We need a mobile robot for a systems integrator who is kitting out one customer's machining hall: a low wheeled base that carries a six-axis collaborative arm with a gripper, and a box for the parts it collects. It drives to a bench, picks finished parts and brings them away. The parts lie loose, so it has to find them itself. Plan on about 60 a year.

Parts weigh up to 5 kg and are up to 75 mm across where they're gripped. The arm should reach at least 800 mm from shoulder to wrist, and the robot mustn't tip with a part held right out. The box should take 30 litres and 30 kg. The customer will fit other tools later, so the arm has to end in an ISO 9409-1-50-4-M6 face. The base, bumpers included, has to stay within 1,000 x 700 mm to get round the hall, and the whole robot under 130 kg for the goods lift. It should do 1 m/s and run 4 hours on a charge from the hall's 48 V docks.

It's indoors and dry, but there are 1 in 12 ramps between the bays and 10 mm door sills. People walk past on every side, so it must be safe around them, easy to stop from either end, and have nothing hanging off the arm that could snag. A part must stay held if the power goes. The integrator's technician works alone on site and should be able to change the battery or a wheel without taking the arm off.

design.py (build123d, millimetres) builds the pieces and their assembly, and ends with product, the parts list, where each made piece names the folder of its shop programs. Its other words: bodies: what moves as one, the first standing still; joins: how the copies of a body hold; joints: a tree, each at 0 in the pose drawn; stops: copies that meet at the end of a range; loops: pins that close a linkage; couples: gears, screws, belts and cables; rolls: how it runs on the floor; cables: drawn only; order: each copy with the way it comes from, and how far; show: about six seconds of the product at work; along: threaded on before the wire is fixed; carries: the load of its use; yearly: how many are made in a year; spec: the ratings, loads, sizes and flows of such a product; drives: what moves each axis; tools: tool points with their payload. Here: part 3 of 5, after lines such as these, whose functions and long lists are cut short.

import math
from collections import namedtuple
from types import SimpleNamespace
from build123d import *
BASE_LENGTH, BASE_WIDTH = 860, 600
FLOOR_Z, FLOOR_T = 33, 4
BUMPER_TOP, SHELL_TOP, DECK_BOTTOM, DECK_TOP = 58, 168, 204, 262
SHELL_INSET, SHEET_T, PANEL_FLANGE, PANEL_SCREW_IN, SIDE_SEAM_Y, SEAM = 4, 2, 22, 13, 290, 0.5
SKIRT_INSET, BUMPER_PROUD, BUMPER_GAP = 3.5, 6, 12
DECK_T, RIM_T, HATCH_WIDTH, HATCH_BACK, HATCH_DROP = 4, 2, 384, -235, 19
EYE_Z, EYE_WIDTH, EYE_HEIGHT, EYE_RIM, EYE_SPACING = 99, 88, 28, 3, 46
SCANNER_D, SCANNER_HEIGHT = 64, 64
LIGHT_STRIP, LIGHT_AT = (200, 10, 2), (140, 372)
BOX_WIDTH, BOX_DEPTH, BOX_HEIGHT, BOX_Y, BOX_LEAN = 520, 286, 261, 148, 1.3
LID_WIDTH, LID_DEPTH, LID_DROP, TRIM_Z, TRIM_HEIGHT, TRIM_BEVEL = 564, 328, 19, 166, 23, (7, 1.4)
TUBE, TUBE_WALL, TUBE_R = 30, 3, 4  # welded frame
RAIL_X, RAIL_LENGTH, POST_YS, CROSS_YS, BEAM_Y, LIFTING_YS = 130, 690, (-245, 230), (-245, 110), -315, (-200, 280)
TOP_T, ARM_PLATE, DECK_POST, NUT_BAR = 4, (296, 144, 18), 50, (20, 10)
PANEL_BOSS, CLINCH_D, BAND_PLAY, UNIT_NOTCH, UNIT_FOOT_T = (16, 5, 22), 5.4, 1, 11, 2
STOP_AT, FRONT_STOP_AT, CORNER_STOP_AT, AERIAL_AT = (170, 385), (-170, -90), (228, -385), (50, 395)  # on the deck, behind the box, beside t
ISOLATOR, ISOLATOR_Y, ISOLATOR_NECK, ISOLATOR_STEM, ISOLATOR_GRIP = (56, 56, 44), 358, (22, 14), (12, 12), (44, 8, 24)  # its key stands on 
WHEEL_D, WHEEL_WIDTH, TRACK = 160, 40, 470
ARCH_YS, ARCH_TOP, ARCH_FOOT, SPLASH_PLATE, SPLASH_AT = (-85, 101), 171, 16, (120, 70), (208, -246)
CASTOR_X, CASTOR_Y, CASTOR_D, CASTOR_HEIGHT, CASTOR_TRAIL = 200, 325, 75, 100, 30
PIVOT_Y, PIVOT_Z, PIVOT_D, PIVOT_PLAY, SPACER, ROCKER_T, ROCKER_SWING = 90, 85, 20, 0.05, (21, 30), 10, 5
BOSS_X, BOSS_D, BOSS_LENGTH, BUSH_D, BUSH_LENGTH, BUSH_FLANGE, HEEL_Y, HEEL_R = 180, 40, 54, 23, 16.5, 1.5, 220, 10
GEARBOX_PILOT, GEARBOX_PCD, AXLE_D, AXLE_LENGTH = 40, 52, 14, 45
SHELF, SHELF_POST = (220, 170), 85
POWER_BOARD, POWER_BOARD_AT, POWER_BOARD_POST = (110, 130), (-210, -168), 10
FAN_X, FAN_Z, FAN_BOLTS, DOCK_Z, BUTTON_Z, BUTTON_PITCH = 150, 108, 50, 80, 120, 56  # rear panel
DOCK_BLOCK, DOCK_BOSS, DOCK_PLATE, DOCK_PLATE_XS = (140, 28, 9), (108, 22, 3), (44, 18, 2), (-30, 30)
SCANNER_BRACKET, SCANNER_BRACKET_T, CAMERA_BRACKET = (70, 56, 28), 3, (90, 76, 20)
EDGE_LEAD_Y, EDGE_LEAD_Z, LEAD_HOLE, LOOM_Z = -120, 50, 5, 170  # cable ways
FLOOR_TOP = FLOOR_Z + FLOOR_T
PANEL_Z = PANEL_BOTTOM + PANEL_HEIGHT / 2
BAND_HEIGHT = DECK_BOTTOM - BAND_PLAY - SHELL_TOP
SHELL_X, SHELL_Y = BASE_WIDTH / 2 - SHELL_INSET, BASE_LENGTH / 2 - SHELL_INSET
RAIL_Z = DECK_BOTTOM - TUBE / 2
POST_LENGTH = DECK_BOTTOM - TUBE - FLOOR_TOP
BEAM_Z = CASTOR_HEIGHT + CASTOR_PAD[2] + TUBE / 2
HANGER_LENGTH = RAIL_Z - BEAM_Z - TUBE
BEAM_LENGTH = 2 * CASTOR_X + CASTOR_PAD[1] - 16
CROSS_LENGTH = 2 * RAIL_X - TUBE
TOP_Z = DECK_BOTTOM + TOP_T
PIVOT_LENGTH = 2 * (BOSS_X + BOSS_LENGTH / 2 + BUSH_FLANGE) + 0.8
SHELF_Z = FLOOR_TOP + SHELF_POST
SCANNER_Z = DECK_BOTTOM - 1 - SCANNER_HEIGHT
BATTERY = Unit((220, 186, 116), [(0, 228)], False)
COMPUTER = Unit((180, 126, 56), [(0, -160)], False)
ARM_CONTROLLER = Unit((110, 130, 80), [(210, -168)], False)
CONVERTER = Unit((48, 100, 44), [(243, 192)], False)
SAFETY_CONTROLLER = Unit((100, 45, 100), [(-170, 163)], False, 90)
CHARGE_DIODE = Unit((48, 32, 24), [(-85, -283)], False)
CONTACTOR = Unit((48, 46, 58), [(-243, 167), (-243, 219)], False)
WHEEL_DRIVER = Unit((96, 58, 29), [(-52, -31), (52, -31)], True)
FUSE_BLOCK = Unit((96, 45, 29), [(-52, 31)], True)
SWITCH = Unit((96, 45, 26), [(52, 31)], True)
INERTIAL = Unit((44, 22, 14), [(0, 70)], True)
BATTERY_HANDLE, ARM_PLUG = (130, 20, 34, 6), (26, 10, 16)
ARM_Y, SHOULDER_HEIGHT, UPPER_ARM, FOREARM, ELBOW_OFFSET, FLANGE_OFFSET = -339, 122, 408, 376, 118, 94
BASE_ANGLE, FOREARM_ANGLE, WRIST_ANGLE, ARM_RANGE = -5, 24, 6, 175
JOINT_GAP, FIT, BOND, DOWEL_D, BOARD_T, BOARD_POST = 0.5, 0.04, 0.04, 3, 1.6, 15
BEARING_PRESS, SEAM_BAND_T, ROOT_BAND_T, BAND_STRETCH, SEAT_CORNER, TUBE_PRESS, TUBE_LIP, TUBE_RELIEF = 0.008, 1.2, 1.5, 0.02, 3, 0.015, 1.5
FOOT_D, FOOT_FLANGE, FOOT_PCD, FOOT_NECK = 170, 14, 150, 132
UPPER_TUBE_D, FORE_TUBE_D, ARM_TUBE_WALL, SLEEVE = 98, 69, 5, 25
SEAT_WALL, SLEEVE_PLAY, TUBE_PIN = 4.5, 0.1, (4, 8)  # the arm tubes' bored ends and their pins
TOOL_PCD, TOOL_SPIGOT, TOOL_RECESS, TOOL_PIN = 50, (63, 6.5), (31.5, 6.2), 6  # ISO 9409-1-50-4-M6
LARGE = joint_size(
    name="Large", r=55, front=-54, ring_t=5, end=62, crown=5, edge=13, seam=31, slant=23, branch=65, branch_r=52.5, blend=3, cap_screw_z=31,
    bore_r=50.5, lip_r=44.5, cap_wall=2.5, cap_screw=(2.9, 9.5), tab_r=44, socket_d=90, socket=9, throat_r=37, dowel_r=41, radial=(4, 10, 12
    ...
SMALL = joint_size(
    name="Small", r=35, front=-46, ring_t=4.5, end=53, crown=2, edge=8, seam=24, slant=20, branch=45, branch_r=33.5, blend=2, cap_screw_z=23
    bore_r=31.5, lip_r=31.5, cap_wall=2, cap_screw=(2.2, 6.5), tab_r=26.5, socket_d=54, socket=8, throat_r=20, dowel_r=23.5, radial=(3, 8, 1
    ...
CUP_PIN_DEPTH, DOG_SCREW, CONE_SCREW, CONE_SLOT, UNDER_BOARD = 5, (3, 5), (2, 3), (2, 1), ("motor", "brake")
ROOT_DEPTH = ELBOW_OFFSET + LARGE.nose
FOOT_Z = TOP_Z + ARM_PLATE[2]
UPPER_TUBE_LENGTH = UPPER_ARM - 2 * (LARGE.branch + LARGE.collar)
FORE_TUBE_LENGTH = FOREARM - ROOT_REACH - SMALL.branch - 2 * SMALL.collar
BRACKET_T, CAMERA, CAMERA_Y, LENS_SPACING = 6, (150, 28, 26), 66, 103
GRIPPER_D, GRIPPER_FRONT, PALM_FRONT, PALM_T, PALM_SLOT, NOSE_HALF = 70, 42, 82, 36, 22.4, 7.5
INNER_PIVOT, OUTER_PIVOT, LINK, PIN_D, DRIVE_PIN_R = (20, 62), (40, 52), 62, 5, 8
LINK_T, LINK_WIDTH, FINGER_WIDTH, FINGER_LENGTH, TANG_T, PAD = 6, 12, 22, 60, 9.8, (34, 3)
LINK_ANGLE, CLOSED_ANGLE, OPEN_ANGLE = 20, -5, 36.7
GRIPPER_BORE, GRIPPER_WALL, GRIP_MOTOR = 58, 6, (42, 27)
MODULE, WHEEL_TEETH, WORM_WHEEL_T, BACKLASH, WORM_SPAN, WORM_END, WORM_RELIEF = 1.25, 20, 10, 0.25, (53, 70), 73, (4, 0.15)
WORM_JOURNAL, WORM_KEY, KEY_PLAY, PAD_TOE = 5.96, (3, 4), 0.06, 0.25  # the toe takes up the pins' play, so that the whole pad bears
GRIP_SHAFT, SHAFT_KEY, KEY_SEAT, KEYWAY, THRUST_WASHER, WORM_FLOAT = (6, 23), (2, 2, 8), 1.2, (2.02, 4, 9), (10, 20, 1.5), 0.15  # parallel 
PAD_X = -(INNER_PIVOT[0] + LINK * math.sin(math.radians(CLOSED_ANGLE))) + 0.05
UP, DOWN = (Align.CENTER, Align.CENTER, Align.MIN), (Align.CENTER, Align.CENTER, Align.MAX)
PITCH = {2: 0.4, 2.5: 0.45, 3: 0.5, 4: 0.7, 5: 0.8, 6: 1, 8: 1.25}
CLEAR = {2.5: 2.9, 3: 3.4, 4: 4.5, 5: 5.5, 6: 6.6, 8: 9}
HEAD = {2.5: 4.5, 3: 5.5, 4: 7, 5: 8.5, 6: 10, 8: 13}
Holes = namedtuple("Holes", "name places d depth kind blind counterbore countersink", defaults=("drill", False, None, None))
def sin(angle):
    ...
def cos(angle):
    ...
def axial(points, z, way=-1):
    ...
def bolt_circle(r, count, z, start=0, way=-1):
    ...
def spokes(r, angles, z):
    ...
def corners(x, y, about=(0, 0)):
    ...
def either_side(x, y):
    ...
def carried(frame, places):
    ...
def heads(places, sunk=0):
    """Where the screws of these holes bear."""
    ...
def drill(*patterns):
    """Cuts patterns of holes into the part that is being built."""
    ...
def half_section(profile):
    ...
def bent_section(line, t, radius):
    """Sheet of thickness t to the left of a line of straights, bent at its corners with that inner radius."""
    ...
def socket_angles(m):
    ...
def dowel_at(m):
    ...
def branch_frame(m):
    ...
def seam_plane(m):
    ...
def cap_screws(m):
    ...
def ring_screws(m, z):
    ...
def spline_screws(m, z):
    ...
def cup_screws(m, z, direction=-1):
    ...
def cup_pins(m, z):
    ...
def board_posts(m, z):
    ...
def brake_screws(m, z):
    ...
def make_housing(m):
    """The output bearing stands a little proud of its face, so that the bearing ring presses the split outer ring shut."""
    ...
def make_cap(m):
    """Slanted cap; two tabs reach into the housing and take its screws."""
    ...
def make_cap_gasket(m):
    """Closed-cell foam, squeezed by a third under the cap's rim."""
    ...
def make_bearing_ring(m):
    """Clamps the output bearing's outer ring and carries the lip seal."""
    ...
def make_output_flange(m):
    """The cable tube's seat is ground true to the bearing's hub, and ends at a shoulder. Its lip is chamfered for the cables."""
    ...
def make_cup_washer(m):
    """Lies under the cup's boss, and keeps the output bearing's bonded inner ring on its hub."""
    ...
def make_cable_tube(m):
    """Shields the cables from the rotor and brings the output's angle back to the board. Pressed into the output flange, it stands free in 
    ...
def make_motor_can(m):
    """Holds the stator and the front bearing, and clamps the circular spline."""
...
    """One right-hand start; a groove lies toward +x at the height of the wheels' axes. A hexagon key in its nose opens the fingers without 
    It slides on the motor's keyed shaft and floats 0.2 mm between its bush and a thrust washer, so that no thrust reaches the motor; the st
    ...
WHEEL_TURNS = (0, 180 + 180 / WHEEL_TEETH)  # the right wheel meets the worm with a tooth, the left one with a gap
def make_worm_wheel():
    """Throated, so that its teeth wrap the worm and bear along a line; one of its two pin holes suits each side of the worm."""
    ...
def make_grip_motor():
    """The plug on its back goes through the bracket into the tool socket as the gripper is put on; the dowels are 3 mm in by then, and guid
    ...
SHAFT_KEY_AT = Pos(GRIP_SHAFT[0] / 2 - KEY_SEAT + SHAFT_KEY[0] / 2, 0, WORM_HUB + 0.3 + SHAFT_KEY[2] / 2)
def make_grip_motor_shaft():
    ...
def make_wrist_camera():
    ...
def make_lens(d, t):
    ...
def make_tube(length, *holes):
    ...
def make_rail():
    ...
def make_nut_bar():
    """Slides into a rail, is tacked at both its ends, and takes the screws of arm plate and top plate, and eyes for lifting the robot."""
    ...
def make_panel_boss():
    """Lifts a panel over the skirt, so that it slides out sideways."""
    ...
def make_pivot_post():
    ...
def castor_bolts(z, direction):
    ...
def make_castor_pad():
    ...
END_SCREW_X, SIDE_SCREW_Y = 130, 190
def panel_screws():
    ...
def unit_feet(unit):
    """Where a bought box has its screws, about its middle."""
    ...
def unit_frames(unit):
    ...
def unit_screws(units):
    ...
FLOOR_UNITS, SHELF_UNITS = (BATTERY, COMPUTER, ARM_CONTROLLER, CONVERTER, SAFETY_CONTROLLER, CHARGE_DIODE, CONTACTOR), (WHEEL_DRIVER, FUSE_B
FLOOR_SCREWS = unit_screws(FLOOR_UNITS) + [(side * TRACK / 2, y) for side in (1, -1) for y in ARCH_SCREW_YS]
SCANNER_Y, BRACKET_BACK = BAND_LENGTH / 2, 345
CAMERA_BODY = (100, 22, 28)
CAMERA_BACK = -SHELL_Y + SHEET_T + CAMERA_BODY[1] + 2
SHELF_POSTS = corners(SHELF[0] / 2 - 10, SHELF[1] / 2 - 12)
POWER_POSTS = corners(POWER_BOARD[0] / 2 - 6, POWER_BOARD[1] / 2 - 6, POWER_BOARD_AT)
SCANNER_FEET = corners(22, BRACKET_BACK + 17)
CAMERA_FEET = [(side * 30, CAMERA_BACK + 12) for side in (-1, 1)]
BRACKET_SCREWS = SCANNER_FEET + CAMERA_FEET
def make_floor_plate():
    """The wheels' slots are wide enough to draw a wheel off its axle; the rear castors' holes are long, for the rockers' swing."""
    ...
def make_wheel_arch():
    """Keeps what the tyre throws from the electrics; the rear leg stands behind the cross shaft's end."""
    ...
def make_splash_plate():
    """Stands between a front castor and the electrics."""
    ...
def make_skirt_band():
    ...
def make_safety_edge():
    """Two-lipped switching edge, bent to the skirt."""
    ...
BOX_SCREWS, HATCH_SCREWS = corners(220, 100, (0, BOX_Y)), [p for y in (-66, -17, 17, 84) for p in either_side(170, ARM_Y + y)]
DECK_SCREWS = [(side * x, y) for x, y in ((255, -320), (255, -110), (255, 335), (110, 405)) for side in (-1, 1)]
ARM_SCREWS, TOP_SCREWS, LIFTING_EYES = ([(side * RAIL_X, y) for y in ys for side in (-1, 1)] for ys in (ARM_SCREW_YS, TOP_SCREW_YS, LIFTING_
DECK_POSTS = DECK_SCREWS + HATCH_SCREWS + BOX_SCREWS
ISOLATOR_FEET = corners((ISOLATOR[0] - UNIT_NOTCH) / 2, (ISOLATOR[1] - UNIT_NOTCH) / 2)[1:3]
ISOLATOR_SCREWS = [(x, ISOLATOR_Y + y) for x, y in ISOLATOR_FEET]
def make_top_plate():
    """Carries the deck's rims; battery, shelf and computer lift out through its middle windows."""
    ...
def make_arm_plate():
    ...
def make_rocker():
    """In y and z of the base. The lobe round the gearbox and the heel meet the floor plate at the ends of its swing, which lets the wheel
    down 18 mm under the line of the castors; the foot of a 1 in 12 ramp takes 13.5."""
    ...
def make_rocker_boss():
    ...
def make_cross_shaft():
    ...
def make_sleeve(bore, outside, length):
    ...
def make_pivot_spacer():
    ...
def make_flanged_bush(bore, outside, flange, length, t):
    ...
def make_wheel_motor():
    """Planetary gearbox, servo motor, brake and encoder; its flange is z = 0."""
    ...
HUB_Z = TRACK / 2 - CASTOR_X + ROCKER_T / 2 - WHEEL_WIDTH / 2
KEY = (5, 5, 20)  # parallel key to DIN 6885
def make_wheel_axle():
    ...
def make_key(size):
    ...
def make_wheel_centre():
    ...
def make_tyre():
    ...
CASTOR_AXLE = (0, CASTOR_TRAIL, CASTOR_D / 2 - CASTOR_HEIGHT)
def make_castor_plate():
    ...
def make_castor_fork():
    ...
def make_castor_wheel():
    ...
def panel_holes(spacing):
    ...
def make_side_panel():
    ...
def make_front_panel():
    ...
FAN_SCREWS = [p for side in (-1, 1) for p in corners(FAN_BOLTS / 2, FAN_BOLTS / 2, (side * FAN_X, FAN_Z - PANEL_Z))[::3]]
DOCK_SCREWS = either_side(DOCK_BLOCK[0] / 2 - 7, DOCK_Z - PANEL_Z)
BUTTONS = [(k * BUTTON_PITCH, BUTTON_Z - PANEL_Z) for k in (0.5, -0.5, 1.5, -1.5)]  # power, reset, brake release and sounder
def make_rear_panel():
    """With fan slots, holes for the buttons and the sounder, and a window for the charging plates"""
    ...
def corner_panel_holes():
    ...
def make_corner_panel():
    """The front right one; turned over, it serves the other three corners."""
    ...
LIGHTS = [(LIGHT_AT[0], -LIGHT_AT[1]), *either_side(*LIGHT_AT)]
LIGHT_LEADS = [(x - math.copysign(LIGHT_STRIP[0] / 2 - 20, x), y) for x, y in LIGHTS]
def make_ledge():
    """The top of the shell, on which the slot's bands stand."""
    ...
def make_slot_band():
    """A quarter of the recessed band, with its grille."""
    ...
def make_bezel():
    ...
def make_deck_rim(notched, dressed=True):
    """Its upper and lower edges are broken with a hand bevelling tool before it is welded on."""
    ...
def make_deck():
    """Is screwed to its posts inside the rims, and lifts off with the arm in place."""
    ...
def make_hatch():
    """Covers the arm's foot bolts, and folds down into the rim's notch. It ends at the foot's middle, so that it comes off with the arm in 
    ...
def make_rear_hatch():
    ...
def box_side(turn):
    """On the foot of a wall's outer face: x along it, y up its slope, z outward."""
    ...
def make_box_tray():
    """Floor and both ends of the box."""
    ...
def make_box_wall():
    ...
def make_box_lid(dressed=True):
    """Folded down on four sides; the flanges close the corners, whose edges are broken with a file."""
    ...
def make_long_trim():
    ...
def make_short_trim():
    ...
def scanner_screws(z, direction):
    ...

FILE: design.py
def scanner_bracket_holes():
    return [Holes("clinch nuts", axial([p for p in SCANNER_FEET if p[1] < 0], FLOOR_TOP, 1), CLINCH_D, SCANNER_BRACKET_T), Holes("scanner screws", scanner_screws(SCANNER_Z, -1), CLEAR[4], SCANNER_BRACKET_T)]


def make_scanner_bracket():
    width, shelf, foot = SCANNER_BRACKET
    section = Plane.YZ * bent_section([(-BRACKET_BACK - foot, FLOOR_TOP), (-BRACKET_BACK, FLOOR_TOP), (-BRACKET_BACK, SCANNER_Z), (-BRACKET_BACK - shelf, SCANNER_Z)], SCANNER_BRACKET_T, SCANNER_BRACKET_T)
    with BuildPart() as bracket:
        extrude(section, width / 2, both=True)
        drill(*scanner_bracket_holes())
    return bracket.part


def scanner_holes():
    return [Holes("screws", scanner_screws(SCANNER_Z, 1), 4, 7, "tap")]


def make_scanner():
    with BuildPart() as scanner:
        with Locations((0, -SCANNER_Y, SCANNER_Z)):
            Cylinder(SCANNER_D / 2, SHELL_TOP + 3 - SCANNER_Z, align=UP)
        drill(*scanner_holes())
    return scanner.part


def make_scanner_hood():
    r, tall = SCANNER_D / 2, SCANNER_Z + SCANNER_HEIGHT - SHELL_TOP - 3
    with BuildPart() as hood:
        revolve(half_section([(0, 0), (r - 1, 0), (r - 4, tall - 4), (r - 2, tall - 4), (r - 2, tall, 1), (0, tall)]), Axis.Z)
    return hood.part


def front_camera_screws(y, direction):
    return [(Vector(side * 30, y, EYE_Z), Vector(0, direction, 0)) for side in (-1, 1)]


def camera_foot_holes():
    return [Holes("clinch nuts", axial(CAMERA_FEET, FLOOR_TOP, 1), CLINCH_D, SHEET_T), Holes("camera screws", front_camera_screws(CAMERA_BACK + SHEET_T, -1), CLEAR[4], SHEET_T),
            Holes("camera cable", [(Vector(0, CAMERA_BACK + SHEET_T, EYE_Z), Vector(0, -1, 0))], 14, SHEET_T)]


def make_camera_foot():
    width, tall, foot = CAMERA_BRACKET
    section = Plane.YZ * bent_section([(CAMERA_BACK, FLOOR_TOP + tall), (CAMERA_BACK, FLOOR_TOP), (CAMERA_BACK + foot, FLOOR_TOP)], SHEET_T, SHEET_T)
    with BuildPart() as bracket:
        extrude(section, width / 2, both=True)
        drill(*camera_foot_holes())
    return bracket.part


def front_camera_holes():
    return [Holes("screws", front_camera_screws(CAMERA_BACK, -1), 4, 8, "tap")]


def make_front_camera():
    with BuildPart() as camera:
        with BuildSketch(Plane.XZ.offset(-CAMERA_BACK)):
            with Locations((0, EYE_Z)):
                SlotOverall(CAMERA_BODY[0], CAMERA_BODY[2])
        extrude(amount=CAMERA_BODY[1])
        with BuildSketch(Plane.XZ.offset(-CAMERA_BACK)):
            with Locations((0, EYE_Z)):
                SlotOverall(EYE_WIDTH - 2 * EYE_RIM - 1, EYE_HEIGHT - 2 * EYE_RIM - 1)
        extrude(amount=SHELL_Y + CAMERA_BACK)
        drill(*front_camera_holes())
    return camera.part


def make_shelf():
    with BuildPart() as shelf:
        with BuildSketch():
            RectangleRounded(*SHELF, 8)
        extrude(amount=SHEET_T)
        drill(Holes("screws", axial(SHELF_POSTS + unit_screws(SHELF_UNITS), SHEET_T), CLEAR[4], SHEET_T))
    return shelf.part


def unit_holes(unit):
    """Boxes on the shelf are tapped from below; those on the floor have feet, which are screwed down from above."""
    return [Holes("screws", axial(unit_feet(unit), 0, 1), *((4, 8, "tap") if unit.shelf else (CLEAR[4], UNIT_FOOT_T)))]


def terminal_length(unit):
    return min(0.7 * unit.size[0], unit.size[0] - 2 * UNIT_NOTCH - 2)


def make_unit(unit, fins=0):
    """A bought box with a terminal block on its top, and cooling fins if it has them."""
    x, y, z = unit.size
    with BuildPart() as box:
        Box(x, y, z - 6, align=UP)
        fillet(box.edges().filter_by(Axis.Z), 3)
        with Locations((0, -y / 2 + 7, z - 6)):
            Box(terminal_length(unit), 10, 6, align=UP)
        if fins:
            with Locations((0, 7, z - 6)):
                with GridLocations((x - 16) / (fins - 1), 1, fins, 1):
                    Box(2, y - 20, 5, align=UP)
        if not unit.shelf:
            with Locations(*[(*foot, UNIT_FOOT_T) for foot in unit_feet(unit)]):
                Box(UNIT_NOTCH, UNIT_NOTCH, z, align=UP, mode=Mode.SUBTRACT)
        drill(*unit_holes(unit))
    return box.part


def make_battery():
    """With its carrying handle and the knob of its main switch."""
    (span, width, rise, t), top, case = BATTERY_HANDLE, BATTERY.size[2] - 6, make_unit(BATTERY)
    handle = Plane.XZ * bent_section([(span / 2, top), (span / 2, top + rise), (-span / 2, top + rise), (-span / 2, top)], t, t)
    with BuildPart() as battery:
        add(case)
        extrude(handle, width / 2, both=True)
        with Locations((0, -50, top)):
            Cylinder(14, 6, align=UP)
            Box(6, 26, 16, align=UP)
    return battery.part


def make_isolator():
    """Stands on the top plate, its terminals toward -x; only its neck passes the deck, which lifts off over it once the key is out."""
    with BuildPart() as isolator:
        Box(*ISOLATOR, align=UP)
        fillet(isolator.edges().filter_by(Axis.Z), 3)
        with Locations((0, 0, ISOLATOR[2])):
            Cylinder(ISOLATOR_NECK[0] / 2, ISOLATOR_NECK[1], align=UP)
        with Locations(*[(*foot, UNIT_FOOT_T) for foot in ISOLATOR_FEET]):
            Box(UNIT_NOTCH, UNIT_NOTCH, ISOLATOR[2], align=UP, mode=Mode.SUBTRACT)
        drill(Holes("screws", axial(ISOLATOR_FEET, UNIT_FOOT_T), CLEAR[4], UNIT_FOOT_T), Holes("key", axial([(0, 0)], ISOLATOR[2] + ISOLATOR_NECK[1]), ISOLATOR_STEM[0] + 0.1, ISOLATOR_STEM[1]))
    return isolator.part


def make_isolator_key():
    """A quarter turn by hand opens the isolator; only then does it come out."""
    with BuildPart() as key:
        Box(*ISOLATOR_GRIP, align=UP)
        fillet(key.edges().filter_by(Axis.Y).group_by(Axis.Z)[-1], 8)
        Cylinder(ISOLATOR_STEM[0] / 2, ISOLATOR_STEM[1], align=DOWN)
        Cylinder(ISOLATOR_NECK[0] / 2, 4, align=UP)
    return key.part


def make_power_board():
    with BuildPart() as board:
        with BuildSketch():
            RectangleRounded(*POWER_BOARD, 3)
            with GridLocations(POWER_BOARD[0] - 12, POWER_BOARD[1] - 12, 2, 2):
                Circle(1.6, mode=Mode.SUBTRACT)
        extrude(amount=BOARD_T)
    return board.part


def fan_holes():
    return [Holes("screws", axial(corners(FAN_BOLTS / 2, FAN_BOLTS / 2), 0, 1), 4, 8, "tap")]


def make_fan():
    with BuildPart() as fan:
        with BuildSketch():
            RectangleRounded(60, 60, 4)
            Circle(28.5, mode=Mode.SUBTRACT)
        extrude(amount=25)
        Cylinder(15.5, 23, align=UP)
        with PolarLocations(21, 3):
            Box(17, 3, 3, align=UP)
        with Locations(*[Rot(0, 0, 360 * k / 7) * Pos(20.5, 0, 14) * Rot(50, 0, 0) for k in range(7)]):
            Box(13, 17, 1)
        drill(*fan_holes())
    return fan.part


def make_panel_part(collar, rise, thread, deep):
    """A button or aerial that stands in a round hole: its collar on z = 0, its thread below."""
    with BuildPart() as part:
        revolve(half_section([(0, rise), (collar / 2, rise, 1), (collar / 2, 0), (thread / 2, 0), (thread / 2, -13), (thread / 2 - 1, -13), (thread / 2 - 1, -deep), (0, -deep)]), Axis.Z)
    return part.part


def make_key_switch():
    body = make_panel_part(22, 2, 19, 35)
    with BuildPart() as switch:
        add(body)
        with Locations((0, 0, 2)):
            Box(1.6, 8, 20, mode=Mode.SUBTRACT)
    return switch.part


def make_sounder():
    body = make_panel_part(22, 2, 19, 30)
    with BuildPart() as sounder:
        add(body)
        drill(Holes("sound", bolt_circle(4, 6, 2), 2, 2))
    return sounder.part


def make_stop_head():
    with BuildPart() as head:
        revolve(half_section([(0, 11), (9, 11), (9, 20), (20, 22), (20, 39, 5), (0, 39)]), Axis.Z)
    return head.part


def dock_holes():
    return [Holes("screws", axial([(x, 0) for x, _ in DOCK_SCREWS], 0), 4, 7, "tap")]


def make_dock_block():
    """Lies behind the rear panel; its plates stay 8 mm inside the safety edge's lip."""
    with BuildPart() as block:
        for (x, y, height), side in ((DOCK_BLOCK, -1), (DOCK_BOSS, 1)):
            with BuildSketch():
                RectangleRounded(x, y, 2)
            extrude(amount=side * height)
        with Locations(*[(x, 0, DOCK_BOSS[2] - 1) for x in DOCK_PLATE_XS]):
            Box(*DOCK_PLATE, align=UP, mode=Mode.SUBTRACT)
        drill(*dock_holes())
    return block.part


def make_pad(x, y, z):
    with BuildPart() as pad:
        Box(x, y, z, align=UP)
    return pad.part


# ================================================================ Standard parts
def make_screw(kind, d, length):
    """Cap (ISO 4762), button (ISO 7380), countersunk (ISO 10642) or tapping screw."""
    head = {"cap": [(HEAD.get(d, 0) / 2, 0), (HEAD.get(d, 0) / 2, d, 0.1 * d), (0, d)], "button": [(0.9 * d, 0), (0.9 * d, 0.1 * d), (0.7 * d, 0.36 * d), (0.38 * d, 0.55 * d), (0, 0.55 * d)],
            "tapping": [(0.95 * d, 0), (0.95 * d, 0.8 * d, 0.3 * d), (0, 0.8 * d)], "sunk": [(1.12 * d, 0), (0, 0)]}[kind]
    with BuildPart() as screw:
        revolve(half_section([(0, -length), (d / 2, -length, 0.12 * d), (d / 2, -0.62 * d if kind == "sunk" else 0), *head]), Axis.Z)
        with BuildSketch(Plane.XY.offset(head[-1][1])):
            RegularPolygon(0.45 * d if kind == "cap" else 0.34 * d, 6)
        extrude(amount=-0.4 * d, mode=Mode.SUBTRACT)
    return screw.part


def make_set_screw(kind, d, length):
    """With a cone (ISO 4027) or a short dog (ISO 4028)."""
    tip = {"cone": [(d / 8, -length), (d / 2, 3 * d / 8 - length)], "dog": [(d / 3, -length), (d / 3, d / 3 - length), (d / 2, d / 3 - length)]}[kind]
    with BuildPart() as screw:
        revolve(half_section([(0, -length), *tip, (d / 2, 0), (0, 0)]), Axis.Z)
        with BuildSketch():
            RegularPolygon(0.28 * d, 6)
        extrude(amount=-1.5, mode=Mode.SUBTRACT)
    return screw.part


def make_clinch_nut():
    with BuildPart() as nut:
        revolve(half_section([(2, -0.9), (CLINCH_D / 2, -0.9), (CLINCH_D / 2, 0), (3.95, 0), (3.95, 2), (2, 2)]), Axis.Z)
    return nut.part


def make_dowel(d, length):
    with BuildPart() as dowel:
        revolve(half_section([(0, 0), (d / 2, 0, 0.3), (d / 2, length, 0.3), (0, length)]), Axis.Z)
    return dowel.part


def make_hexagon(flats, length, bore, depth, stud=0):
    """A nut, or a standoff with a stud below."""
    with BuildPart() as post:
        with BuildSketch():
            RegularPolygon(flats / 2, 6, major_radius=False)
        extrude(amount=length)
        if stud:
            Cylinder(bore / 2, stud, align=DOWN)
        drill(Holes("thread", axial([(0, 0)], length), bore, depth))
    return post.part


# ================================================================ Where everything stands in the pose
ARM_AT = Pos(0, ARM_Y, FOOT_Z)
J1 = ARM_AT * Pos(0, 0, SHOULDER_HEIGHT) * Rot(0, 0, BASE_ANGLE)
J2 = J1 * Pos(LARGE.pitch, 0, 0) * Rot(0, 90, 0) * Rot(0, 0, 180)

J3 = J2 * Pos(UPPER_ARM, 0, 0) * Rot(0, 0, 180)
ROOT = J3 * Pos(0, 0, LARGE.nose) * Rot(0, 0, -FOREARM_ANGLE)
J4 = ROOT * Pos(FOREARM, 0, -ROOT_DEPTH) * Rot(0, 180, 0)
J5 = J4 * Pos(0, 0, -SMALL.pitch) * Rot(0, 0, -FOREARM_ANGLE) * Rot(0, -90, 0)
J6 = J5 * Pos(0, 0, -SMALL.pitch) * Rot(0, 0, -90 - WRIST_ANGLE) * Rot(0, -90, 0)
TOOL = J6 * Pos(0, 0, -FLANGE_OFFSET) * Rot(180, 0, 0) * Rot(0, 0, 90)
LARGE.frames, SMALL.frames = [J1, J2, J3], [J4, J5, J6]
LARGE.sockets = [ARM_AT * FOOT_SOCKET, J1 * branch_frame(LARGE), ROOT, J2 * branch_frame(LARGE), J3 * branch_frame(LARGE)]
SMALL.sockets = [J5 * branch_frame(SMALL), J6 * branch_frame(SMALL), TOOL * FLANGE_SOCKET, J4 * branch_frame(SMALL), ROOT * ROOT_OUTLET]
for size in (LARGE, SMALL):
    size.outputs = [socket * Pos(0, 0, -size.nose) for socket in size.sockets[:3]]

SIDES = [Rot(0, 0, 0), Rot(0, 0, 180)]
FLAT = Rot(90, 0, 0)
INNER_LINKS = [TOOL * side * FLAT * Pos(*INNER_PIVOT) for side in SIDES]
OUTER_LINKS = [TOOL * side * FLAT * Pos(*OUTER_PIVOT) for side in SIDES]
SWING = Rot(0, 0, -LINK_ANGLE)
FINGERS = [link * Pos(LINK * sin(LINK_ANGLE), LINK * cos(LINK_ANGLE)) for link in INNER_LINKS]
ROCKERS = [Pos(side * CASTOR_X, 0, 0) * Plane.YZ.location for side in (1, -1)]
DRIVES = [Plane((side * (CASTOR_X - ROCKER_T / 2), 0, WHEEL_D / 2), x_dir=(0, 1, 0), z_dir=(side, 0, 0)).location for side in (1, -1)]
PIVOTS = [Pos(side * BOSS_X, PIVOT_Y, PIVOT_Z) * Plane.YZ.location for side in (1, -1)]
SHAFT_ENDS = [Plane((0, PIVOT_Y, PIVOT_Z), z_dir=(side, 0, 0)).location for side in (1, -1)]
CASTORS = [Pos(side * CASTOR_X, y, CASTOR_HEIGHT) for y in (-CASTOR_Y, CASTOR_Y) for side in (1, -1)]
QUARTERS = [Rot(0, 0, 0), Rot(0, 180, 0), Rot(0, 0, 180), Rot(180, 0, 0)]
REAR = Rot(0, 0, 180) * Pos(0, -SHELL_Y, PANEL_Z) * FLAT
(POWER_BUTTON, RESET_BUTTON, BRAKE_KEY, SOUNDER), DOCK = [REAR * Pos(*p) for p in BUTTONS], REAR * Pos(0, DOCK_Z - PANEL_Z, -SHEET_T)
STOPS, AERIALS = ([Pos(*p, DECK_TOP) for p in places] for places in ([*either_side(*STOP_AT), FRONT_STOP_AT, *either_side(*CORNER_STOP_AT)], either_side(*AERIAL_AT)))
END_PANELS = [side * Pos(0, -SHELL_Y, PANEL_Z) for side in SIDES]
SIDE_PANELS = [side * Pos(SHELL_X, 0, PANEL_Z) * Rot(0, 0, 90) for side in SIDES]
CORNER_PANELS = [Pos(0, 0, PANEL_Z) * quarter for quarter in QUARTERS]
RAILS = [Pos(side * RAIL_X, 0, RAIL_Z) * FLAT for side in (1, -1)]
CLINCHED = [("Front panel", END_PANELS[:1], panel_holes(END_SCREW_X)), ("Rear panel", END_PANELS[1:], panel_holes(END_SCREW_X)), ("Side panel", SIDE_PANELS, panel_holes(SIDE_SCREW_Y)),
            ("Corner panel", CORNER_PANELS, corner_panel_holes()), ("Scanner bracket", SIDES, scanner_bracket_holes()), ("Camera foot", SIDES[:1], camera_foot_holes())]
CLINCH_NUTS = [(f"{name}-{k}", Plane(p + d * holes.depth, z_dir=d).location) for name, frames, (holes, *_) in CLINCHED for k, frame in enumerate(frames, 1) for p, d in carried(frame, holes.places)]
LEAD_SLEEVES = [*(side * Pos(BASE_WIDTH / 2 - SKIRT_INSET + SHEET_T, EDGE_LEAD_Y, EDGE_LEAD_Z) * Rot(0, -90, 0) for side in SIDES), *(Pos(*p, SHELL_TOP) * Rot(180, 0, 0) for p in LIGHT_LEADS)]
FANS = [REAR * Pos(side * FAN_X, FAN_Z - PANEL_Z, -SHEET_T) * Rot(180, 0, 0) for side in (-1, 1)]
BOX_AT = Pos(0, BOX_Y, DECK_TOP)
POWER_AT = Pos(*POWER_BOARD_AT, FLOOR_TOP + POWER_BOARD_POST)
RADIAL = {m.name: [place for socket in m.sockets for place in heads(carried(socket, spokes(m.seat_r, socket_angles(m), -m.socket / 2)))] for m in (LARGE, SMALL)}


def copies(part, frames, places=(Location(),)):
    return [frame * place * part for frame in frames for place in places]


def in_joints(m, make):
    return copies(make(m), m.frames)


def at_outputs(m, make):
    return copies(make(m), m.outputs)


def ball_bearings(m, outer):
    return copies(make_race(m.ball, outer, 0.35), m.frames, [Pos(0, 0, m.floor_z - m.ball[2]), Pos(0, 0, m.rear_top - m.ball[2])])


def read_heads(m, top):
    return copies(make_read_head(), m.frames, [Pos(0, m.track_r + 1, m.board_z + (BOARD_T if top else -1.5))])


def board_plugs(m, name):
    return copies(make_board_plug(m.plugs[name][0]), m.frames, plug_places(m, name))


def tube_pins(m, d):
    return copies(make_dowel(*TUBE_PIN), m.sockets[3:], heads(spokes(d / 2, [m.pin_angle], m.collar + SLEEVE / 2), TUBE_PIN[1]))


def standing(unit, fins=0):
    return copies(make_unit(unit, fins), unit_frames(unit))


def terminal_at(unit, along=0, k=0):
    """On a bought box's terminal block; along runs from -1 to 1."""
    return unit_frames(unit)[k] * Pos(along * 0.43 * terminal_length(unit), 7 - unit.size[1] / 2, unit.size[2])


def screws(kind, d, length, places, frames=(Location(),), sunk=0):
    return copies(make_screw(kind, d, length), frames, heads(places, sunk))


def posts(flats, length, d, stud, points, z):
    return copies(make_hexagon(flats, length, d, min(2.5 * d, length - 2), stud), [Pos(x, y, z) for x, y in points])


if __name__ == "__main__":
    assembly = Compound(children=[
        Pos(0, 0, FLOOR_Z) * make_floor_plate(),  # Floor plate-1
        *copies(make_skirt_band(), SIDES, [Pos(0, 0, FLOOR_Z)]),  # Skirt band
        *copies(make_tube(POST_LENGTH), [Pos(side * RAIL_X, y, FLOOR_TOP + POST_LENGTH / 2) for y in POST_YS for side in (1, -1)]),  # Post
        *copies(make_pivot_post(), [Pos(side * RAIL_X, PIVOT_Y, FLOOR_TOP + POST_LENGTH / 2) for side in (1, -1)]),  # Pivot post
        *copies(make_rail(), RAILS),  # Rail
        *copies(make_nut_bar(), RAILS, [Pos(0, (TUBE - NUT_BAR[1]) / 2 - TUBE_WALL, 0)]),  # Nut bar
        *copies(make_panel_boss(), [Pos(x, y, FLOOR_TOP) for x, y in panel_screws()]),  # Panel boss
        *copies(make_tube(CROSS_LENGTH), [Pos(0, y, RAIL_Z) * Rot(0, 90, 0) for y in CROSS_YS]),  # Cross tube
        *copies(make_tube(HANGER_LENGTH), [Pos(side * RAIL_X, BEAM_Y, (RAIL_Z + BEAM_Z) / 2) for side in (1, -1)]),  # Hanger
        Pos(0, BEAM_Y, BEAM_Z) * Rot(0, 90, 0) * make_tube(BEAM_LENGTH),  # Castor beam-1
        *copies(make_splash_plate(), [Pos(x, y, FLOOR_TOP) * FLAT for x, y in either_side(*SPLASH_AT)]),  # Splash plate
        *copies(make_castor_pad(), CASTORS),  # Castor pad
        *copies(make_castor_plate(), CASTORS),  # Castor plate
        *copies(make_castor_fork(), CASTORS),  # Castor fork
        *copies(make_castor_wheel(), CASTORS, [Pos(CASTOR_AXLE) * Rot(0, 90, 0)]),  # Castor wheel
        *screws("button", 8, 12, castor_bolts(-2.5, 1), CASTORS),  # Castor bolt
        *copies(make_rocker(), ROCKERS),  # Rocker
        *copies(make_rocker_boss(), PIVOTS),  # Rocker boss
        *copies(make_flanged_bush(PIVOT_D, BUSH_D, 30, BUSH_LENGTH, BUSH_FLANGE), PIVOTS, [Rot(turn, 0, 0) * Pos(0, 0, BOSS_LENGTH / 2) for turn in (0, 180)]),  # Rocker bush
        SHAFT_ENDS[0] * make_cross_shaft(),  # Cross shaft-1
        *copies(make_pivot_spacer(), SHAFT_ENDS, [Pos(0, 0, RAIL_X + TUBE / 2)]),  # Pivot spacer
        *copies(make_sleeve(8.4, 30, 1.5), SHAFT_ENDS, [Pos(0, 0, PIVOT_LENGTH / 2)]),  # Shaft washer
        *screws("button", 8, 16, axial([(0, 0)], PIVOT_LENGTH / 2 + 1.5), SHAFT_ENDS),  # Shaft screw
        *copies(make_wheel_motor(), DRIVES),  # Wheel motor
        *copies(make_wheel_axle(), DRIVES),  # Wheel axle
        *screws("cap", 5, 18, bolt_circle(GEARBOX_PCD / 2, 4, ROCKER_T, 45), DRIVES),  # Gearbox screw
        *copies(make_key(KEY), DRIVES, [Pos(0, AXLE_D / 2 - 0.5, HUB_Z + 12)]),  # Wheel key
        *copies(make_wheel_centre(), DRIVES),  # Wheel centre
        *copies(make_tyre(), DRIVES),  # Tyre
        *copies(make_sleeve(5.3, 25, 1.5), DRIVES, [Pos(0, 0, AXLE_LENGTH)]),  # Wheel washer
        *screws("cap", 5, 12, axial([(0, 0)], AXLE_LENGTH + 1.5), DRIVES),  # Wheel screw
        *copies(make_wheel_arch(), [Pos(x, y, FLOOR_TOP) for x, y in either_side(TRACK / 2, 0)]),  # Wheel arch
        *copies(make_battery(), unit_frames(BATTERY)),  # Battery
        *standing(COMPUTER, 16),  # Computer
        *standing(ARM_CONTROLLER, 10),  # Arm controller
        terminal_at(ARM_CONTROLLER) * make_plug(*ARM_PLUG),  # Arm plug-1
        *standing(CONVERTER, 6),  # Converter
        *standing(FUSE_BLOCK),  # Fuse block
        *standing(CHARGE_DIODE),  # Charging diode
        *standing(CONTACTOR),  # Contactor
        *standing(WHEEL_DRIVER, 9),  # Wheel driver
        *standing(SAFETY_CONTROLLER),  # Safety controller
        *standing(SWITCH),  # Network switch
        *standing(INERTIAL),  # Inertial unit
        Pos(0, 0, SHELF_Z) * make_shelf(),  # Shelf-1
        *posts(7, SHELF_POST, 4, 6, SHELF_POSTS, FLOOR_TOP),  # Shelf post
        *screws("button", 4, 8, axial(SHELF_POSTS, SHELF_Z + SHEET_T) + axial(unit_screws(SHELF_UNITS), SHELF_Z, 1)),  # Shelf screw
        POWER_AT * make_power_board(),  # Power board-1
        *posts(5.5, POWER_BOARD_POST, 3, 6, POWER_POSTS, FLOOR_TOP),  # Power board post
        *screws("cap", 3, 6, axial(POWER_POSTS, POWER_AT.position.Z + BOARD_T)),  # Power board screw
        *screws("button", 4, 6, axial(FLOOR_SCREWS, FLOOR_TOP + UNIT_FOOT_T)),  # Floor screw
        *screws("button", 4, 10, axial(BRACKET_SCREWS, FLOOR_Z, 1)),  # Bracket screw
        *screws("button", 4, 30, axial(panel_screws(), FLOOR_Z, 1)),  # Panel screw
        *copies(make_clinch_nut(), [place for _, place in CLINCH_NUTS]),  # Clinch nut
        *copies(make_sleeve(3.6, LEAD_HOLE + 0.2, 4.5), LEAD_SLEEVES),  # Lead sleeve
        *copies(make_scanner_bracket(), SIDES),  # Scanner bracket
        *copies(make_scanner(), SIDES),  # Scanner
        *copies(make_scanner_hood(), SIDES, [Pos(0, -SCANNER_Y, SHELL_TOP + 3)]),  # Scanner hood
        *screws("button", 4, 8, scanner_screws(SCANNER_Z - SCANNER_BRACKET_T, 1), SIDES),  # Scanner screw
        make_camera_foot(),  # Camera foot-1
        make_front_camera(),  # Front camera-1
        *copies(make_lens(12, 1), [Pos(side * EYE_SPACING / 2, -SHELL_Y, EYE_Z) * FLAT for side in (-1, 1)]),  # Front lens
        *screws("button", 4, 8, front_camera_screws(CAMERA_BACK + SHEET_T, -1)),  # Front camera screw
        END_PANELS[0] * make_front_panel(),  # Front panel-1
        Pos(0, -SHELL_Y, EYE_Z) * FLAT * make_bezel(),  # Bezel-1
        END_PANELS[1] * make_rear_panel(),  # Rear panel-1
        *copies(make_side_panel(), SIDE_PANELS),  # Side panel
        *copies(make_corner_panel(), CORNER_PANELS),  # Corner panel
        *copies(make_fan(), FANS),  # Fan
        *screws("button", 4, 8, axial(FAN_SCREWS + DOCK_SCREWS, 0), [REAR]),  # Rear screw
        *copies(make_panel_part(29.5, 11, 22, 47), STOPS),  # Stop button
        *copies(make_stop_head(), STOPS),  # Stop head
        *copies(make_hexagon(26, 6, 22, 6), STOPS, [Pos(0, 0, -DECK_T - 6)]),  # Stop nut
        POWER_BUTTON * make_panel_part(22, 2, 19, 22),  # Power button-1
        POWER_BUTTON * Pos(0, 0, -SHEET_T - 3) * make_hexagon(22, 3, 19, 3),  # Power button nut-1
        RESET_BUTTON * make_panel_part(22, 2, 19, 22),  # Reset button-1
        RESET_BUTTON * Pos(0, 0, -SHEET_T - 3) * make_hexagon(22, 3, 19, 3),  # Reset button nut-1
        BRAKE_KEY * make_key_switch(),  # Brake release-1
        BRAKE_KEY * Pos(0, 0, -SHEET_T - 3) * make_hexagon(22, 3, 19, 3),  # Brake release nut-1
        SOUNDER * make_sounder(),  # Sounder-1
        SOUNDER * Pos(0, 0, -SHEET_T - 3) * make_hexagon(22, 3, 19, 3),  # Sounder nut-1
        *copies(make_panel_part(10, 28, 6, 15), AERIALS),  # Aerial
        *copies(make_hexagon(8, 2, 6, 2), AERIALS, [Pos(0, 0, -DECK_T - 2)]),  # Aerial nut
        DOCK * make_dock_block(),  # Charging block-1
        *copies(make_pad(*DOCK_PLATE), [DOCK * Pos(x, 0, DOCK_BOSS[2] - 1) for x in DOCK_PLATE_XS]),  # Charging plate
        *copies(make_safety_edge(), SIDES, [Pos(0, 0, FLOOR_Z)]),  # Safety edge
        Pos(0, 0, SHELL_TOP - SHEET_T) * make_ledge(),  # Ledge-1
        *copies(make_slot_band(), [Pos(0, 0, SHELL_TOP + BAND_HEIGHT / 2)], QUARTERS),  # Slot band
        *screws("button", 4, 6, axial(panel_screws(), SHELL_TOP)),  # Ledge screw
        *copies(make_pad(*LIGHT_STRIP), [Pos(*p, SHELL_TOP) for p in LIGHTS]),  # Light strip
        Pos(0, 0, DECK_BOTTOM) * make_top_plate(),  # Top plate-1
        *screws("button", 6, 16, axial(TOP_SCREWS, TOP_Z)),  # Top plate screw
        Pos(0, ARM_Y, TOP_Z) * make_arm_plate(),  # Arm plate-1
        *screws("cap", 6, 35, axial(ARM_SCREWS, FOOT_Z)),  # Arm plate screw
        Pos(0, ISOLATOR_Y, TOP_Z) * make_isolator(),  # Isolator-1
        Pos(0, ISOLATOR_Y, TOP_Z + ISOLATOR[2] + ISOLATOR_NECK[1]) * make_isolator_key(),  # Isolator key-1
        *screws("button", 4, 6, axial(ISOLATOR_SCREWS, TOP_Z + UNIT_FOOT_T)),  # Isolator screw
        *posts(8, DECK_POST, 4, 6, DECK_POSTS, TOP_Z),  # Deck post
        Pos(0, 0, DECK_TOP - DECK_T) * make_deck(),  # Deck-1
        Pos(0, 0, DECK_BOTTOM) * make_deck_rim(True),  # Front rim-1
        SIDES[1] * Pos(0, 0, DECK_BOTTOM) * make_deck_rim(False),  # Rear rim-1
        Pos(0, 0, DECK_TOP - DECK_T) * make_hatch(),  # Hatch-1
        Pos(0, 0, DECK_TOP - DECK_T) * make_rear_hatch(),  # Rear hatch-1
        *screws("sunk", 4, 12, axial(DECK_SCREWS + HATCH_SCREWS, DECK_TOP), sunk=0.02),  # Deck screw
        BOX_AT * make_box_tray(),  # Box tray-1
        *copies(make_box_wall(), [BOX_AT * box_side(turn) for turn in (0, 180)]),  # Box wall
        BOX_AT * Pos(0, 0, BOX_HEIGHT + SHEET_T * sin(BOX_LEAN)) * make_box_lid(),  # Box lid-1
        *copies(make_long_trim(), [BOX_AT * box_side(turn) for turn in (0, 180)], [Pos(0, TRIM_Z)]),  # Long trim
        *copies(make_short_trim(), [BOX_AT * box_side(turn) for turn in (90, 270)], [Pos(0, TRIM_Z)]),  # Short trim
        *screws("button", 4, 12, axial(BOX_SCREWS, DECK_TOP + SHEET_T)),  # Box screw
        ARM_AT * make_foot(),  # Foot-1
        *screws("cap", 8, 30, foot_bolts(FOOT_FLANGE), [ARM_AT]),  # Foot bolt
        *copies(make_dowel(6, 20), [ARM_AT], heads(foot_dowels(-12, -1))),  # Foot dowel
        *in_joints(LARGE, make_housing),  # Large housing
        *in_joints(LARGE, make_cap),  # Large cap
        *copies(make_cap_gasket(LARGE), LARGE.frames, [seam_plane(LARGE).location]),  # Large cap gasket
        *screws("tapping", *LARGE.cap_screw, cap_screws(LARGE), LARGE.frames, LARGE.r - LARGE.bore_r - 2),  # Large cap screw
        *in_joints(LARGE, make_bearing_ring),  # Large bearing ring
        *screws("cap", *LARGE.ring_screw[:2], ring_screws(LARGE, LARGE.front - LARGE.ring_t), LARGE.frames, LARGE.ring_screw[0]),  # Large ring screw
        *copies(make_lip_seal(LARGE.seal), LARGE.frames, [Pos(0, 0, LARGE.front - LARGE.seal[2] - 0.3)]),  # Large seal
        *copies(make_race(LARGE.crb, True), LARGE.frames, [Pos(0, 0, LARGE.front)]),  # Large roller bearing outer
        *copies(make_race(LARGE.crb, False), LARGE.outputs, [Pos(0, 0, LARGE.front)]),  # Large roller bearing inner
        *at_outputs(LARGE, make_output_flange),  # Large output flange
        *at_outputs(LARGE, make_cup_washer),  # Large cup washer
        *at_outputs(LARGE, make_flexspline),  # Large flexspline
        *screws("cap", *LARGE.cup_screw[:2], cup_screws(LARGE, LARGE.tube_z, 1), LARGE.outputs),  # Large cup screw
        *copies(make_dowel(*LARGE.cup_pin[:2]), LARGE.outputs, heads(cup_pins(LARGE, LARGE.crb_back), CUP_PIN_DEPTH)),  # Large cup pin
        *at_outputs(LARGE, make_cable_tube),  # Large cable tube
        *at_outputs(LARGE, make_output_track),  # Large output encoder ring
        *copies(make_set_screw("cone", *CONE_SCREW), LARGE.outputs, heads(output_track_holes(LARGE)[0].places, 0.27)),  # Large encoder screw
        *in_joints(LARGE, make_circular_spline),  # Large circular spline
        *screws("cap", *LARGE.spline_screw[:2], spline_screws(LARGE, LARGE.web_z), LARGE.frames),  # Large spline screw
        *in_joints(LARGE, make_wave_generator),  # Large wave generator
        *copies(make_set_screw("dog", *DOG_SCREW), LARGE.frames, heads(wave_holes(LARGE)[0].places, BOND / 2)),  # Large set screw
        *in_joints(LARGE, make_motor_can),  # Large motor can
        *in_joints(LARGE, make_stator_stack),  # Large stator
        *in_joints(LARGE, make_windings),  # Large windings
        *in_joints(LARGE, make_rotor),  # Large rotor
        *in_joints(LARGE, make_motor_shaft),  # Large motor shaft
        *copies(make_lip_seal(LARGE.tube_seal), LARGE.frames, [Pos(0, 0, LARGE.wave_front) * Rot(180, 0, 0)]),  # Large tube seal
        *ball_bearings(LARGE, True),  # Large ball bearing outer
        *ball_bearings(LARGE, False),  # Large ball bearing inner
        *in_joints(LARGE, make_rear_flange),  # Large rear flange
        *in_joints(LARGE, make_brake_body),  # Large brake
        *in_joints(LARGE, make_brake_disc),  # Large brake disc
        *screws("cap", LARGE.post_m, 10, brake_screws(LARGE, LARGE.rear_top + 10), LARGE.frames, 3.7),  # Large brake screw
        *in_joints(LARGE, make_motor_track),  # Large motor encoder ring
        *copies(make_hexagon(HEAD[LARGE.post_m], BOARD_POST, LARGE.post_m, 6, 8), LARGE.frames, heads(board_posts(LARGE, LARGE.rear_top))),  # Large board post
        *copies(make_drive_board(LARGE), LARGE.frames, [Pos(0, 0, LARGE.board_z)]),  # Large drive board
        *screws("cap", LARGE.post_m, 6, board_posts(LARGE, LARGE.board_z + BOARD_T), LARGE.frames),  # Large board screw
        *read_heads(LARGE, False),  # Large motor read head
        *read_heads(LARGE, True),  # Large output read head
        *board_plugs(LARGE, "bus"),  # Large bus plug
        *board_plugs(LARGE, "signal"),  # Large signal plug
        *board_plugs(LARGE, "motor"),  # Large motor plug
        *board_plugs(LARGE, "brake"),  # Large brake plug
        *copies(make_screw("cap", *LARGE.radial[:2]), RADIAL["Large"]),  # Large radial screw
        *copies(make_dowel(DOWEL_D, 8), LARGE.sockets, [Pos(*dowel_at(LARGE), -LARGE.socket - 4)]),  # Large dowel
        *in_joints(SMALL, make_housing),  # Small housing
        *in_joints(SMALL, make_cap),  # Small cap
        *copies(make_cap_gasket(SMALL), SMALL.frames, [seam_plane(SMALL).location]),  # Small cap gasket
        *screws("tapping", *SMALL.cap_screw, cap_screws(SMALL), SMALL.frames, SMALL.r - SMALL.bore_r - 2),  # Small cap screw
        *in_joints(SMALL, make_bearing_ring),  # Small bearing ring
        *screws("cap", *SMALL.ring_screw[:2], ring_screws(SMALL, SMALL.front - SMALL.ring_t), SMALL.frames, SMALL.ring_screw[0]),  # Small ring screw
        *copies(make_lip_seal(SMALL.seal), SMALL.frames, [Pos(0, 0, SMALL.front - SMALL.seal[2] - 0.3)]),  # Small seal
        *copies(make_race(SMALL.crb, True), SMALL.frames, [Pos(0, 0, SMALL.front)]),  # Small roller bearing outer
        *copies(make_race(SMALL.crb, False), SMALL.outputs, [Pos(0, 0, SMALL.front)]),  # Small roller bearing inner
        *at_outputs(SMALL, make_output_flange),  # Small output flange
        *at_outputs(SMALL, make_cup_washer),  # Small cup washer
        *at_outputs(SMALL, make_flexspline),  # Small flexspline
        *screws("cap", *SMALL.cup_screw[:2], cup_screws(SMALL, SMALL.tube_z, 1), SMALL.outputs),  # Small cup screw
        *copies(make_dowel(*SMALL.cup_pin[:2]), SMALL.outputs, heads(cup_pins(SMALL, SMALL.crb_back), CUP_PIN_DEPTH)),  # Small cup pin
        *at_outputs(SMALL, make_cable_tube),  # Small cable tube
        *at_outputs(SMALL, make_output_track),  # Small output encoder ring
        *copies(make_set_screw("cone", *CONE_SCREW), SMALL.outputs, heads(output_track_holes(SMALL)[0].places, 0.27)),  # Small encoder screw
        *in_joints(SMALL, make_circular_spline),  # Small circular spline
        *screws("cap", *SMALL.spline_screw[:2], spline_screws(SMALL, SMALL.web_z), SMALL.frames),  # Small spline screw
        *in_joints(SMALL, make_wave_generator),  # Small wave generator
        *copies(make_set_screw("dog", *DOG_SCREW), SMALL.frames, heads(wave_holes(SMALL)[0].places, BOND / 2)),  # Small set screw
        *in_joints(SMALL, make_motor_can),  # Small motor can
        *in_joints(SMALL, make_stator_stack),  # Small stator
        *in_joints(SMALL, make_windings),  # Small windings
        *in_joints(SMALL, make_rotor),  # Small rotor
        *in_joints(SMALL, make_motor_shaft),  # Small motor shaft
        *copies(make_lip_seal(SMALL.tube_seal), SMALL.frames, [Pos(0, 0, SMALL.wave_front) * Rot(180, 0, 0)]),  # Small tube seal
        *ball_bearings(SMALL, True),  # Small ball bearing outer
        *ball_bearings(SMALL, False),  # Small ball bearing inner
        *in_joints(SMALL, make_rear_flange),  # Small rear flange
        *in_joints(SMALL, make_brake_body),  # Small brake
        *in_joints(SMALL, make_brake_disc),  # Small brake disc
        *screws("cap", SMALL.post_m, 10, brake_screws(SMALL, SMALL.rear_top + 10), SMALL.frames, 3.7),  # Small brake screw
        *in_joints(SMALL, make_motor_track),  # Small motor encoder ring
        *copies(make_hexagon(HEAD[SMALL.post_m], BOARD_POST, SMALL.post_m, 6, 8), SMALL.frames, heads(board_posts(SMALL, SMALL.rear_top))),  # Small board post
        *copies(make_drive_board(SMALL), SMALL.frames, [Pos(0, 0, SMALL.board_z)]),  # Small drive board
        *screws("cap", SMALL.post_m, 6, board_posts(SMALL, SMALL.board_z + BOARD_T), SMALL.frames),  # Small board screw
        *read_heads(SMALL, False),  # Small motor read head
        *read_heads(SMALL, True),  # Small output read head
        *board_plugs(SMALL, "bus"),  # Small bus plug
        *board_plugs(SMALL, "signal"),  # Small signal plug
        *board_plugs(SMALL, "motor"),  # Small motor plug
        *board_plugs(SMALL, "brake"),  # Small brake plug
        *copies(make_screw("cap", *SMALL.radial[:2]), RADIAL["Small"]),  # Small radial screw
        *copies(make_dowel(DOWEL_D, 8), SMALL.sockets, [Pos(*dowel_at(SMALL), -SMALL.socket - 4)]),  # Small dowel
        *copies(make_seam_band(LARGE.land_r, LARGE.socket), LARGE.sockets[:1]),  # Foot band
        *copies(make_seam_band(LARGE.land_r, LARGE.socket), LARGE.sockets[1:]),  # Large band
        *copies(make_seam_band(SMALL.land_r, SMALL.socket), SMALL.sockets[:4]),  # Small band
        *copies(make_seam_band(ROOT_LAND_R, SMALL.socket, ROOT_BAND_T), SMALL.sockets[4:]),  # Forearm band

        *copies(make_tube_end(LARGE, UPPER_TUBE_D), LARGE.sockets[3:]),  # Upper tube end
        LARGE.sockets[3] * Pos(0, 0, LARGE.collar) * make_arm_tube(LARGE, UPPER_TUBE_D, UPPER_TUBE_LENGTH),  # Upper arm tube-1
        *tube_pins(LARGE, UPPER_TUBE_D),  # Large tube pin
        ROOT * make_forearm_root(),  # Forearm root-1
        *copies(make_tube_end(SMALL, FORE_TUBE_D), SMALL.sockets[3:]),  # Forearm tube end
        SMALL.sockets[3] * Pos(0, 0, SMALL.collar) * make_arm_tube(SMALL, FORE_TUBE_D, FORE_TUBE_LENGTH),  # Forearm tube-1
        *tube_pins(SMALL, FORE_TUBE_D),  # Small tube pin
        TOOL * make_tool_flange(),  # Tool flange-1
        TOOL * Pos(0, TOOL_PCD / 2, -4.5) * make_dowel(TOOL_PIN, 10),  # Tool pin-1
        TOOL * make_camera_bracket(),  # Camera bracket-1
        TOOL * make_tool_socket(),  # Tool socket-1
        TOOL * Pos(0, 0, TOOL_WEB - TOOL_NUT[1]) * make_hexagon(*TOOL_NUT, TOOL_SOCKET[0], TOOL_NUT[1]),  # Tool socket nut-1
        *copies(make_dowel(DOWEL_D, GRIPPER_DOWEL), [TOOL], heads(palm_dowels(GRIPPER_FRONT, -1), GRIPPER_DOWEL / 2)),  # Gripper dowel
        *copies(make_dowel(DOWEL_D, BODY_DOWEL), [TOOL], heads(body_dowels(BRACKET_T, -1), BODY_DOWEL - BODY_DOWEL_PROUD)),  # Body dowel
        *copies(make_sleeve(CAMERA_CABLE, *CAMERA_SLEEVE), [TOOL], [Pos(0, SMALL.r - 1.5, CAMERA_CABLE_Z) * FLAT, Pos(0, CAMERA_Y, BRACKET_T - CAMERA_SLEEVE[1])]),  # Camera cable sleeve
        *screws("sunk", 6, 12, tool_screws(BRACKET_T), [TOOL], 0.03),  # Tool screw
        TOOL * make_wrist_camera(),  # Wrist camera-1
        *copies(make_lens(10, 1), [TOOL * Pos(side * LENS_SPACING / 2, CAMERA_Y, BRACKET_T + CAMERA[2] - 1.5) for side in (-1, 1)]),  # Wrist lens
        *screws("button", 4, 12, camera_screws(0, 1), [TOOL]),  # Wrist camera screw
        TOOL * make_cable_cover(),  # Cable cover-1
        *screws("cap", 3, 6, cover_screws(-COVER_WALL, 1), [TOOL]),  # Cable cover screw
        TOOL * make_gripper_body(),  # Gripper body-1
        *screws("cap", 3, 40, body_screws(GRIPPER_FRONT), [TOOL]),  # Gripper screw
        TOOL * make_grip_motor(),  # Gripper motor-1
        TOOL * make_grip_motor_shaft(),  # Gripper motor shaft-1
        *screws("cap", 3, 8, grip_motor_screws(GRIPPER_FRONT), [TOOL], 3.2),  # Gripper motor screw
        TOOL * make_worm(),  # Worm-1
        TOOL * SHAFT_KEY_AT * make_key(SHAFT_KEY),  # Worm key-1
        TOOL * Pos(0, 0, GRIPPER_FRONT - THRUST_WASHER[2]) * make_sleeve(*THRUST_WASHER),  # Worm thrust washer-1
        TOOL * make_palm(),  # Palm-1
        TOOL * Pos(0, 0, WORM_END + 1) * Rot(180, 0, 0) * make_flanged_bush(6, 8, 12, 8, 0.95),  # Worm bush-1
        *screws("cap", 3, 12, palm_screws(GRIPPER_FRONT - GRIPPER_WALL), [TOOL]),  # Palm screw
        *copies(make_worm_wheel(), [link * Rot(0, 0, turn) for link, turn in zip(INNER_LINKS, WHEEL_TURNS)]),  # Worm wheel
        *copies(make_inner_link(), INNER_LINKS, [SWING * Pos(0, 0, z) for z in (WORM_WHEEL_T / 2, -WORM_WHEEL_T / 2 - LINK_T)]),  # Inner link
        *copies(make_dowel(DOWEL_D, FINGER_WIDTH - 2), INNER_LINKS, [SWING * Pos(0, DRIVE_PIN_R, 1 - FINGER_WIDTH / 2)]),  # Drive pin
        *copies(make_outer_link(), OUTER_LINKS, [SWING]),  # Outer link
        *copies(make_dowel(PIN_D, PALM_T), INNER_LINKS + OUTER_LINKS, [Pos(0, 0, -PALM_T / 2)]),  # Pivot pin
        *copies(make_finger(), FINGERS),  # Finger
        *copies(make_dowel(PIN_D, FINGER_WIDTH), FINGERS, [Pos(*p, -FINGER_WIDTH / 2) for p in ((0, 0), FINGER_HEEL)]),  # Finger pin
        *copies(make_finger_pad(), FINGERS, [Pos(PAD_X, FINGER_LENGTH - 1) * Rot(0, 0, PAD_TOE) * Pos(0, -PAD[0] / 2) * Rot(0, 90, 0)]),  # Finger pad
    ])


# ================================================================ The product
X, Y, Z = Vector(1, 0, 0), Vector(0, 1, 0), Vector(0, 0, 1)
POLISHED, ORANGE, GREY, BLACK = "polished aluminium", "#f0561a paint", "#3a3f44 paint", "#1b1c1e paint"
ALUMINIUM, SHEET_ALUMINIUM, CAST, STEEL, SHEET_STEEL = "aluminium 6061-T6", "aluminium 5052-H32", "aluminium A356", "mild steel S235", "steel DC01"
pieces = {}


def made(material, finish, *names, folder=None):
    for name in names:
        pieces[name] = {"folder": folder or name.lower().replace(" ", "_"), "material": material, "finish": finish}


def standard(code, *names):
    for name in names:
        pieces[name] = {"bought": code}


def tapped(patterns):
    return [{"male": False, "d": h.d, "pitch": PITCH[h.d], "from": p, "to": p + d * h.depth} for h in patterns if h.kind == "tap" for p, d in h.places]


def thread(male, d, pitch, start, end):
    return [{"male": male, "d": d, "pitch": pitch, "from": [0, 0, start], "to": [0, 0, end]}]


def bought(what, *parts):
    """The parts of one unit: name, material, finish, grams, and threads if it has any."""
    for name, material, finish, grams, *threads in parts:
        pieces[name] = {"bought": what, "material": material, "finish": finish, "grams": grams, **({"threads": threads[0]} if threads else {})}


def standoff(name, d, length, stud, grams):
    bought(f"hexagon standoff M{d} x {length}, male-female, steel", (name, "steel", "zinc steel", grams, thread(True, d, PITCH[d], 0, -stud) + thread(False, d, PITCH[d], length, length - (6 if length == BOARD_POST else min(2.5 * d, length - 2)))))


made(STEEL, BLACK, "Floor plate", "Skirt band", "Post", "Pivot post", "Rail", "Cross tube", "Hanger", "Castor beam", "Castor pad", "Nut bar", "Panel boss", "Splash plate", "Rocker", "Rocker boss", "Scanner bracket")
made(STEEL, ORANGE, "Top plate")
made(SHEET_STEEL, ORANGE, "Front rim", "Rear rim")
made("steel C45", "bright steel", "Cross shaft")
made("acetal (POM)", "white plastic", "Pivot spacer")
made(SHEET_STEEL, GREY, "Front panel", "Rear panel", "Side panel", "Corner panel", "Ledge", "Slot band")
made(SHEET_STEEL, "zinc steel", "Shelf", "Camera foot")
made(SHEET_ALUMINIUM, ORANGE, "Deck", "Hatch", "Rear hatch", "Box tray", "Box wall", "Box lid")
made(SHEET_ALUMINIUM, "aluminium", "Wheel arch")
made(ALUMINIUM, POLISHED, "Long trim", "Short trim")
made(SHEET_ALUMINIUM, POLISHED, "Bezel")
made(ALUMINIUM, "#141516 anodised", "Arm plate", "Foot", "Camera bracket", "Gripper body", "Palm", "Inner link", "Outer link", "Finger")
made(ALUMINIUM, POLISHED, "Upper tube end", "Upper arm tube", "Forearm tube end", "Forearm tube", "Tool flange")
made(CAST, POLISHED, "Forearm root")
made("rubber EPDM", "black rubber", "Foot band", folder="large_band")
made("rubber EPDM", "#b4b6b8 rubber", "Large band", "Small band")
made("rubber EPDM", "black rubber", "Forearm band")
made("rubber NBR", "black rubber", "Finger pad")
made("steel C45", "bright steel", "Worm")
made("FR4", "green", "Power board")
made("PA12", BLACK, "Cable cover")
# Screws in the arm are class 12.9; all that go into metal threads are set with thread-locking compound, which is not listed
standard("ISO7380 M8x12", "Castor bolt")
standard("ISO7380 M8x16", "Shaft screw")
standard("ISO7380 M6x16", "Top plate screw")
standard("ISO7380 M4x6", "Ledge screw", "Floor screw", "Isolator screw")
standard("ISO7380 M4x8", "Shelf screw", "Scanner screw", "Front camera screw", "Rear screw")
standard("ISO7380 M4x10", "Bracket screw")
standard("ISO7380 M4x12", "Wrist camera screw", "Box screw")
standard("ISO7380 M4x30", "Panel screw")
standard("CLINCH M4", "Clinch nut")
standard("ISO10642 M4x12", "Deck screw")
standard("ISO10642 M6x12", "Tool screw")
standard("ISO4762 M8x30", "Foot bolt")
standard("ISO4762 M6x35", "Arm plate screw")
standard("ISO4762 M5x18", "Gearbox screw")
standard("ISO4762 M5x12", "Wheel screw")
standard("ISO4762 M3x6", "Power board screw", "Cable cover screw")
standard("ISO4762 M3x8", "Gripper motor screw")
standard("ISO4762 M3x12", "Palm screw")
standard("ISO4762 M3x40", "Gripper screw")
standard("ISO2338 6x20", "Foot dowel")
standard("ISO2338 6x10", "Tool pin")
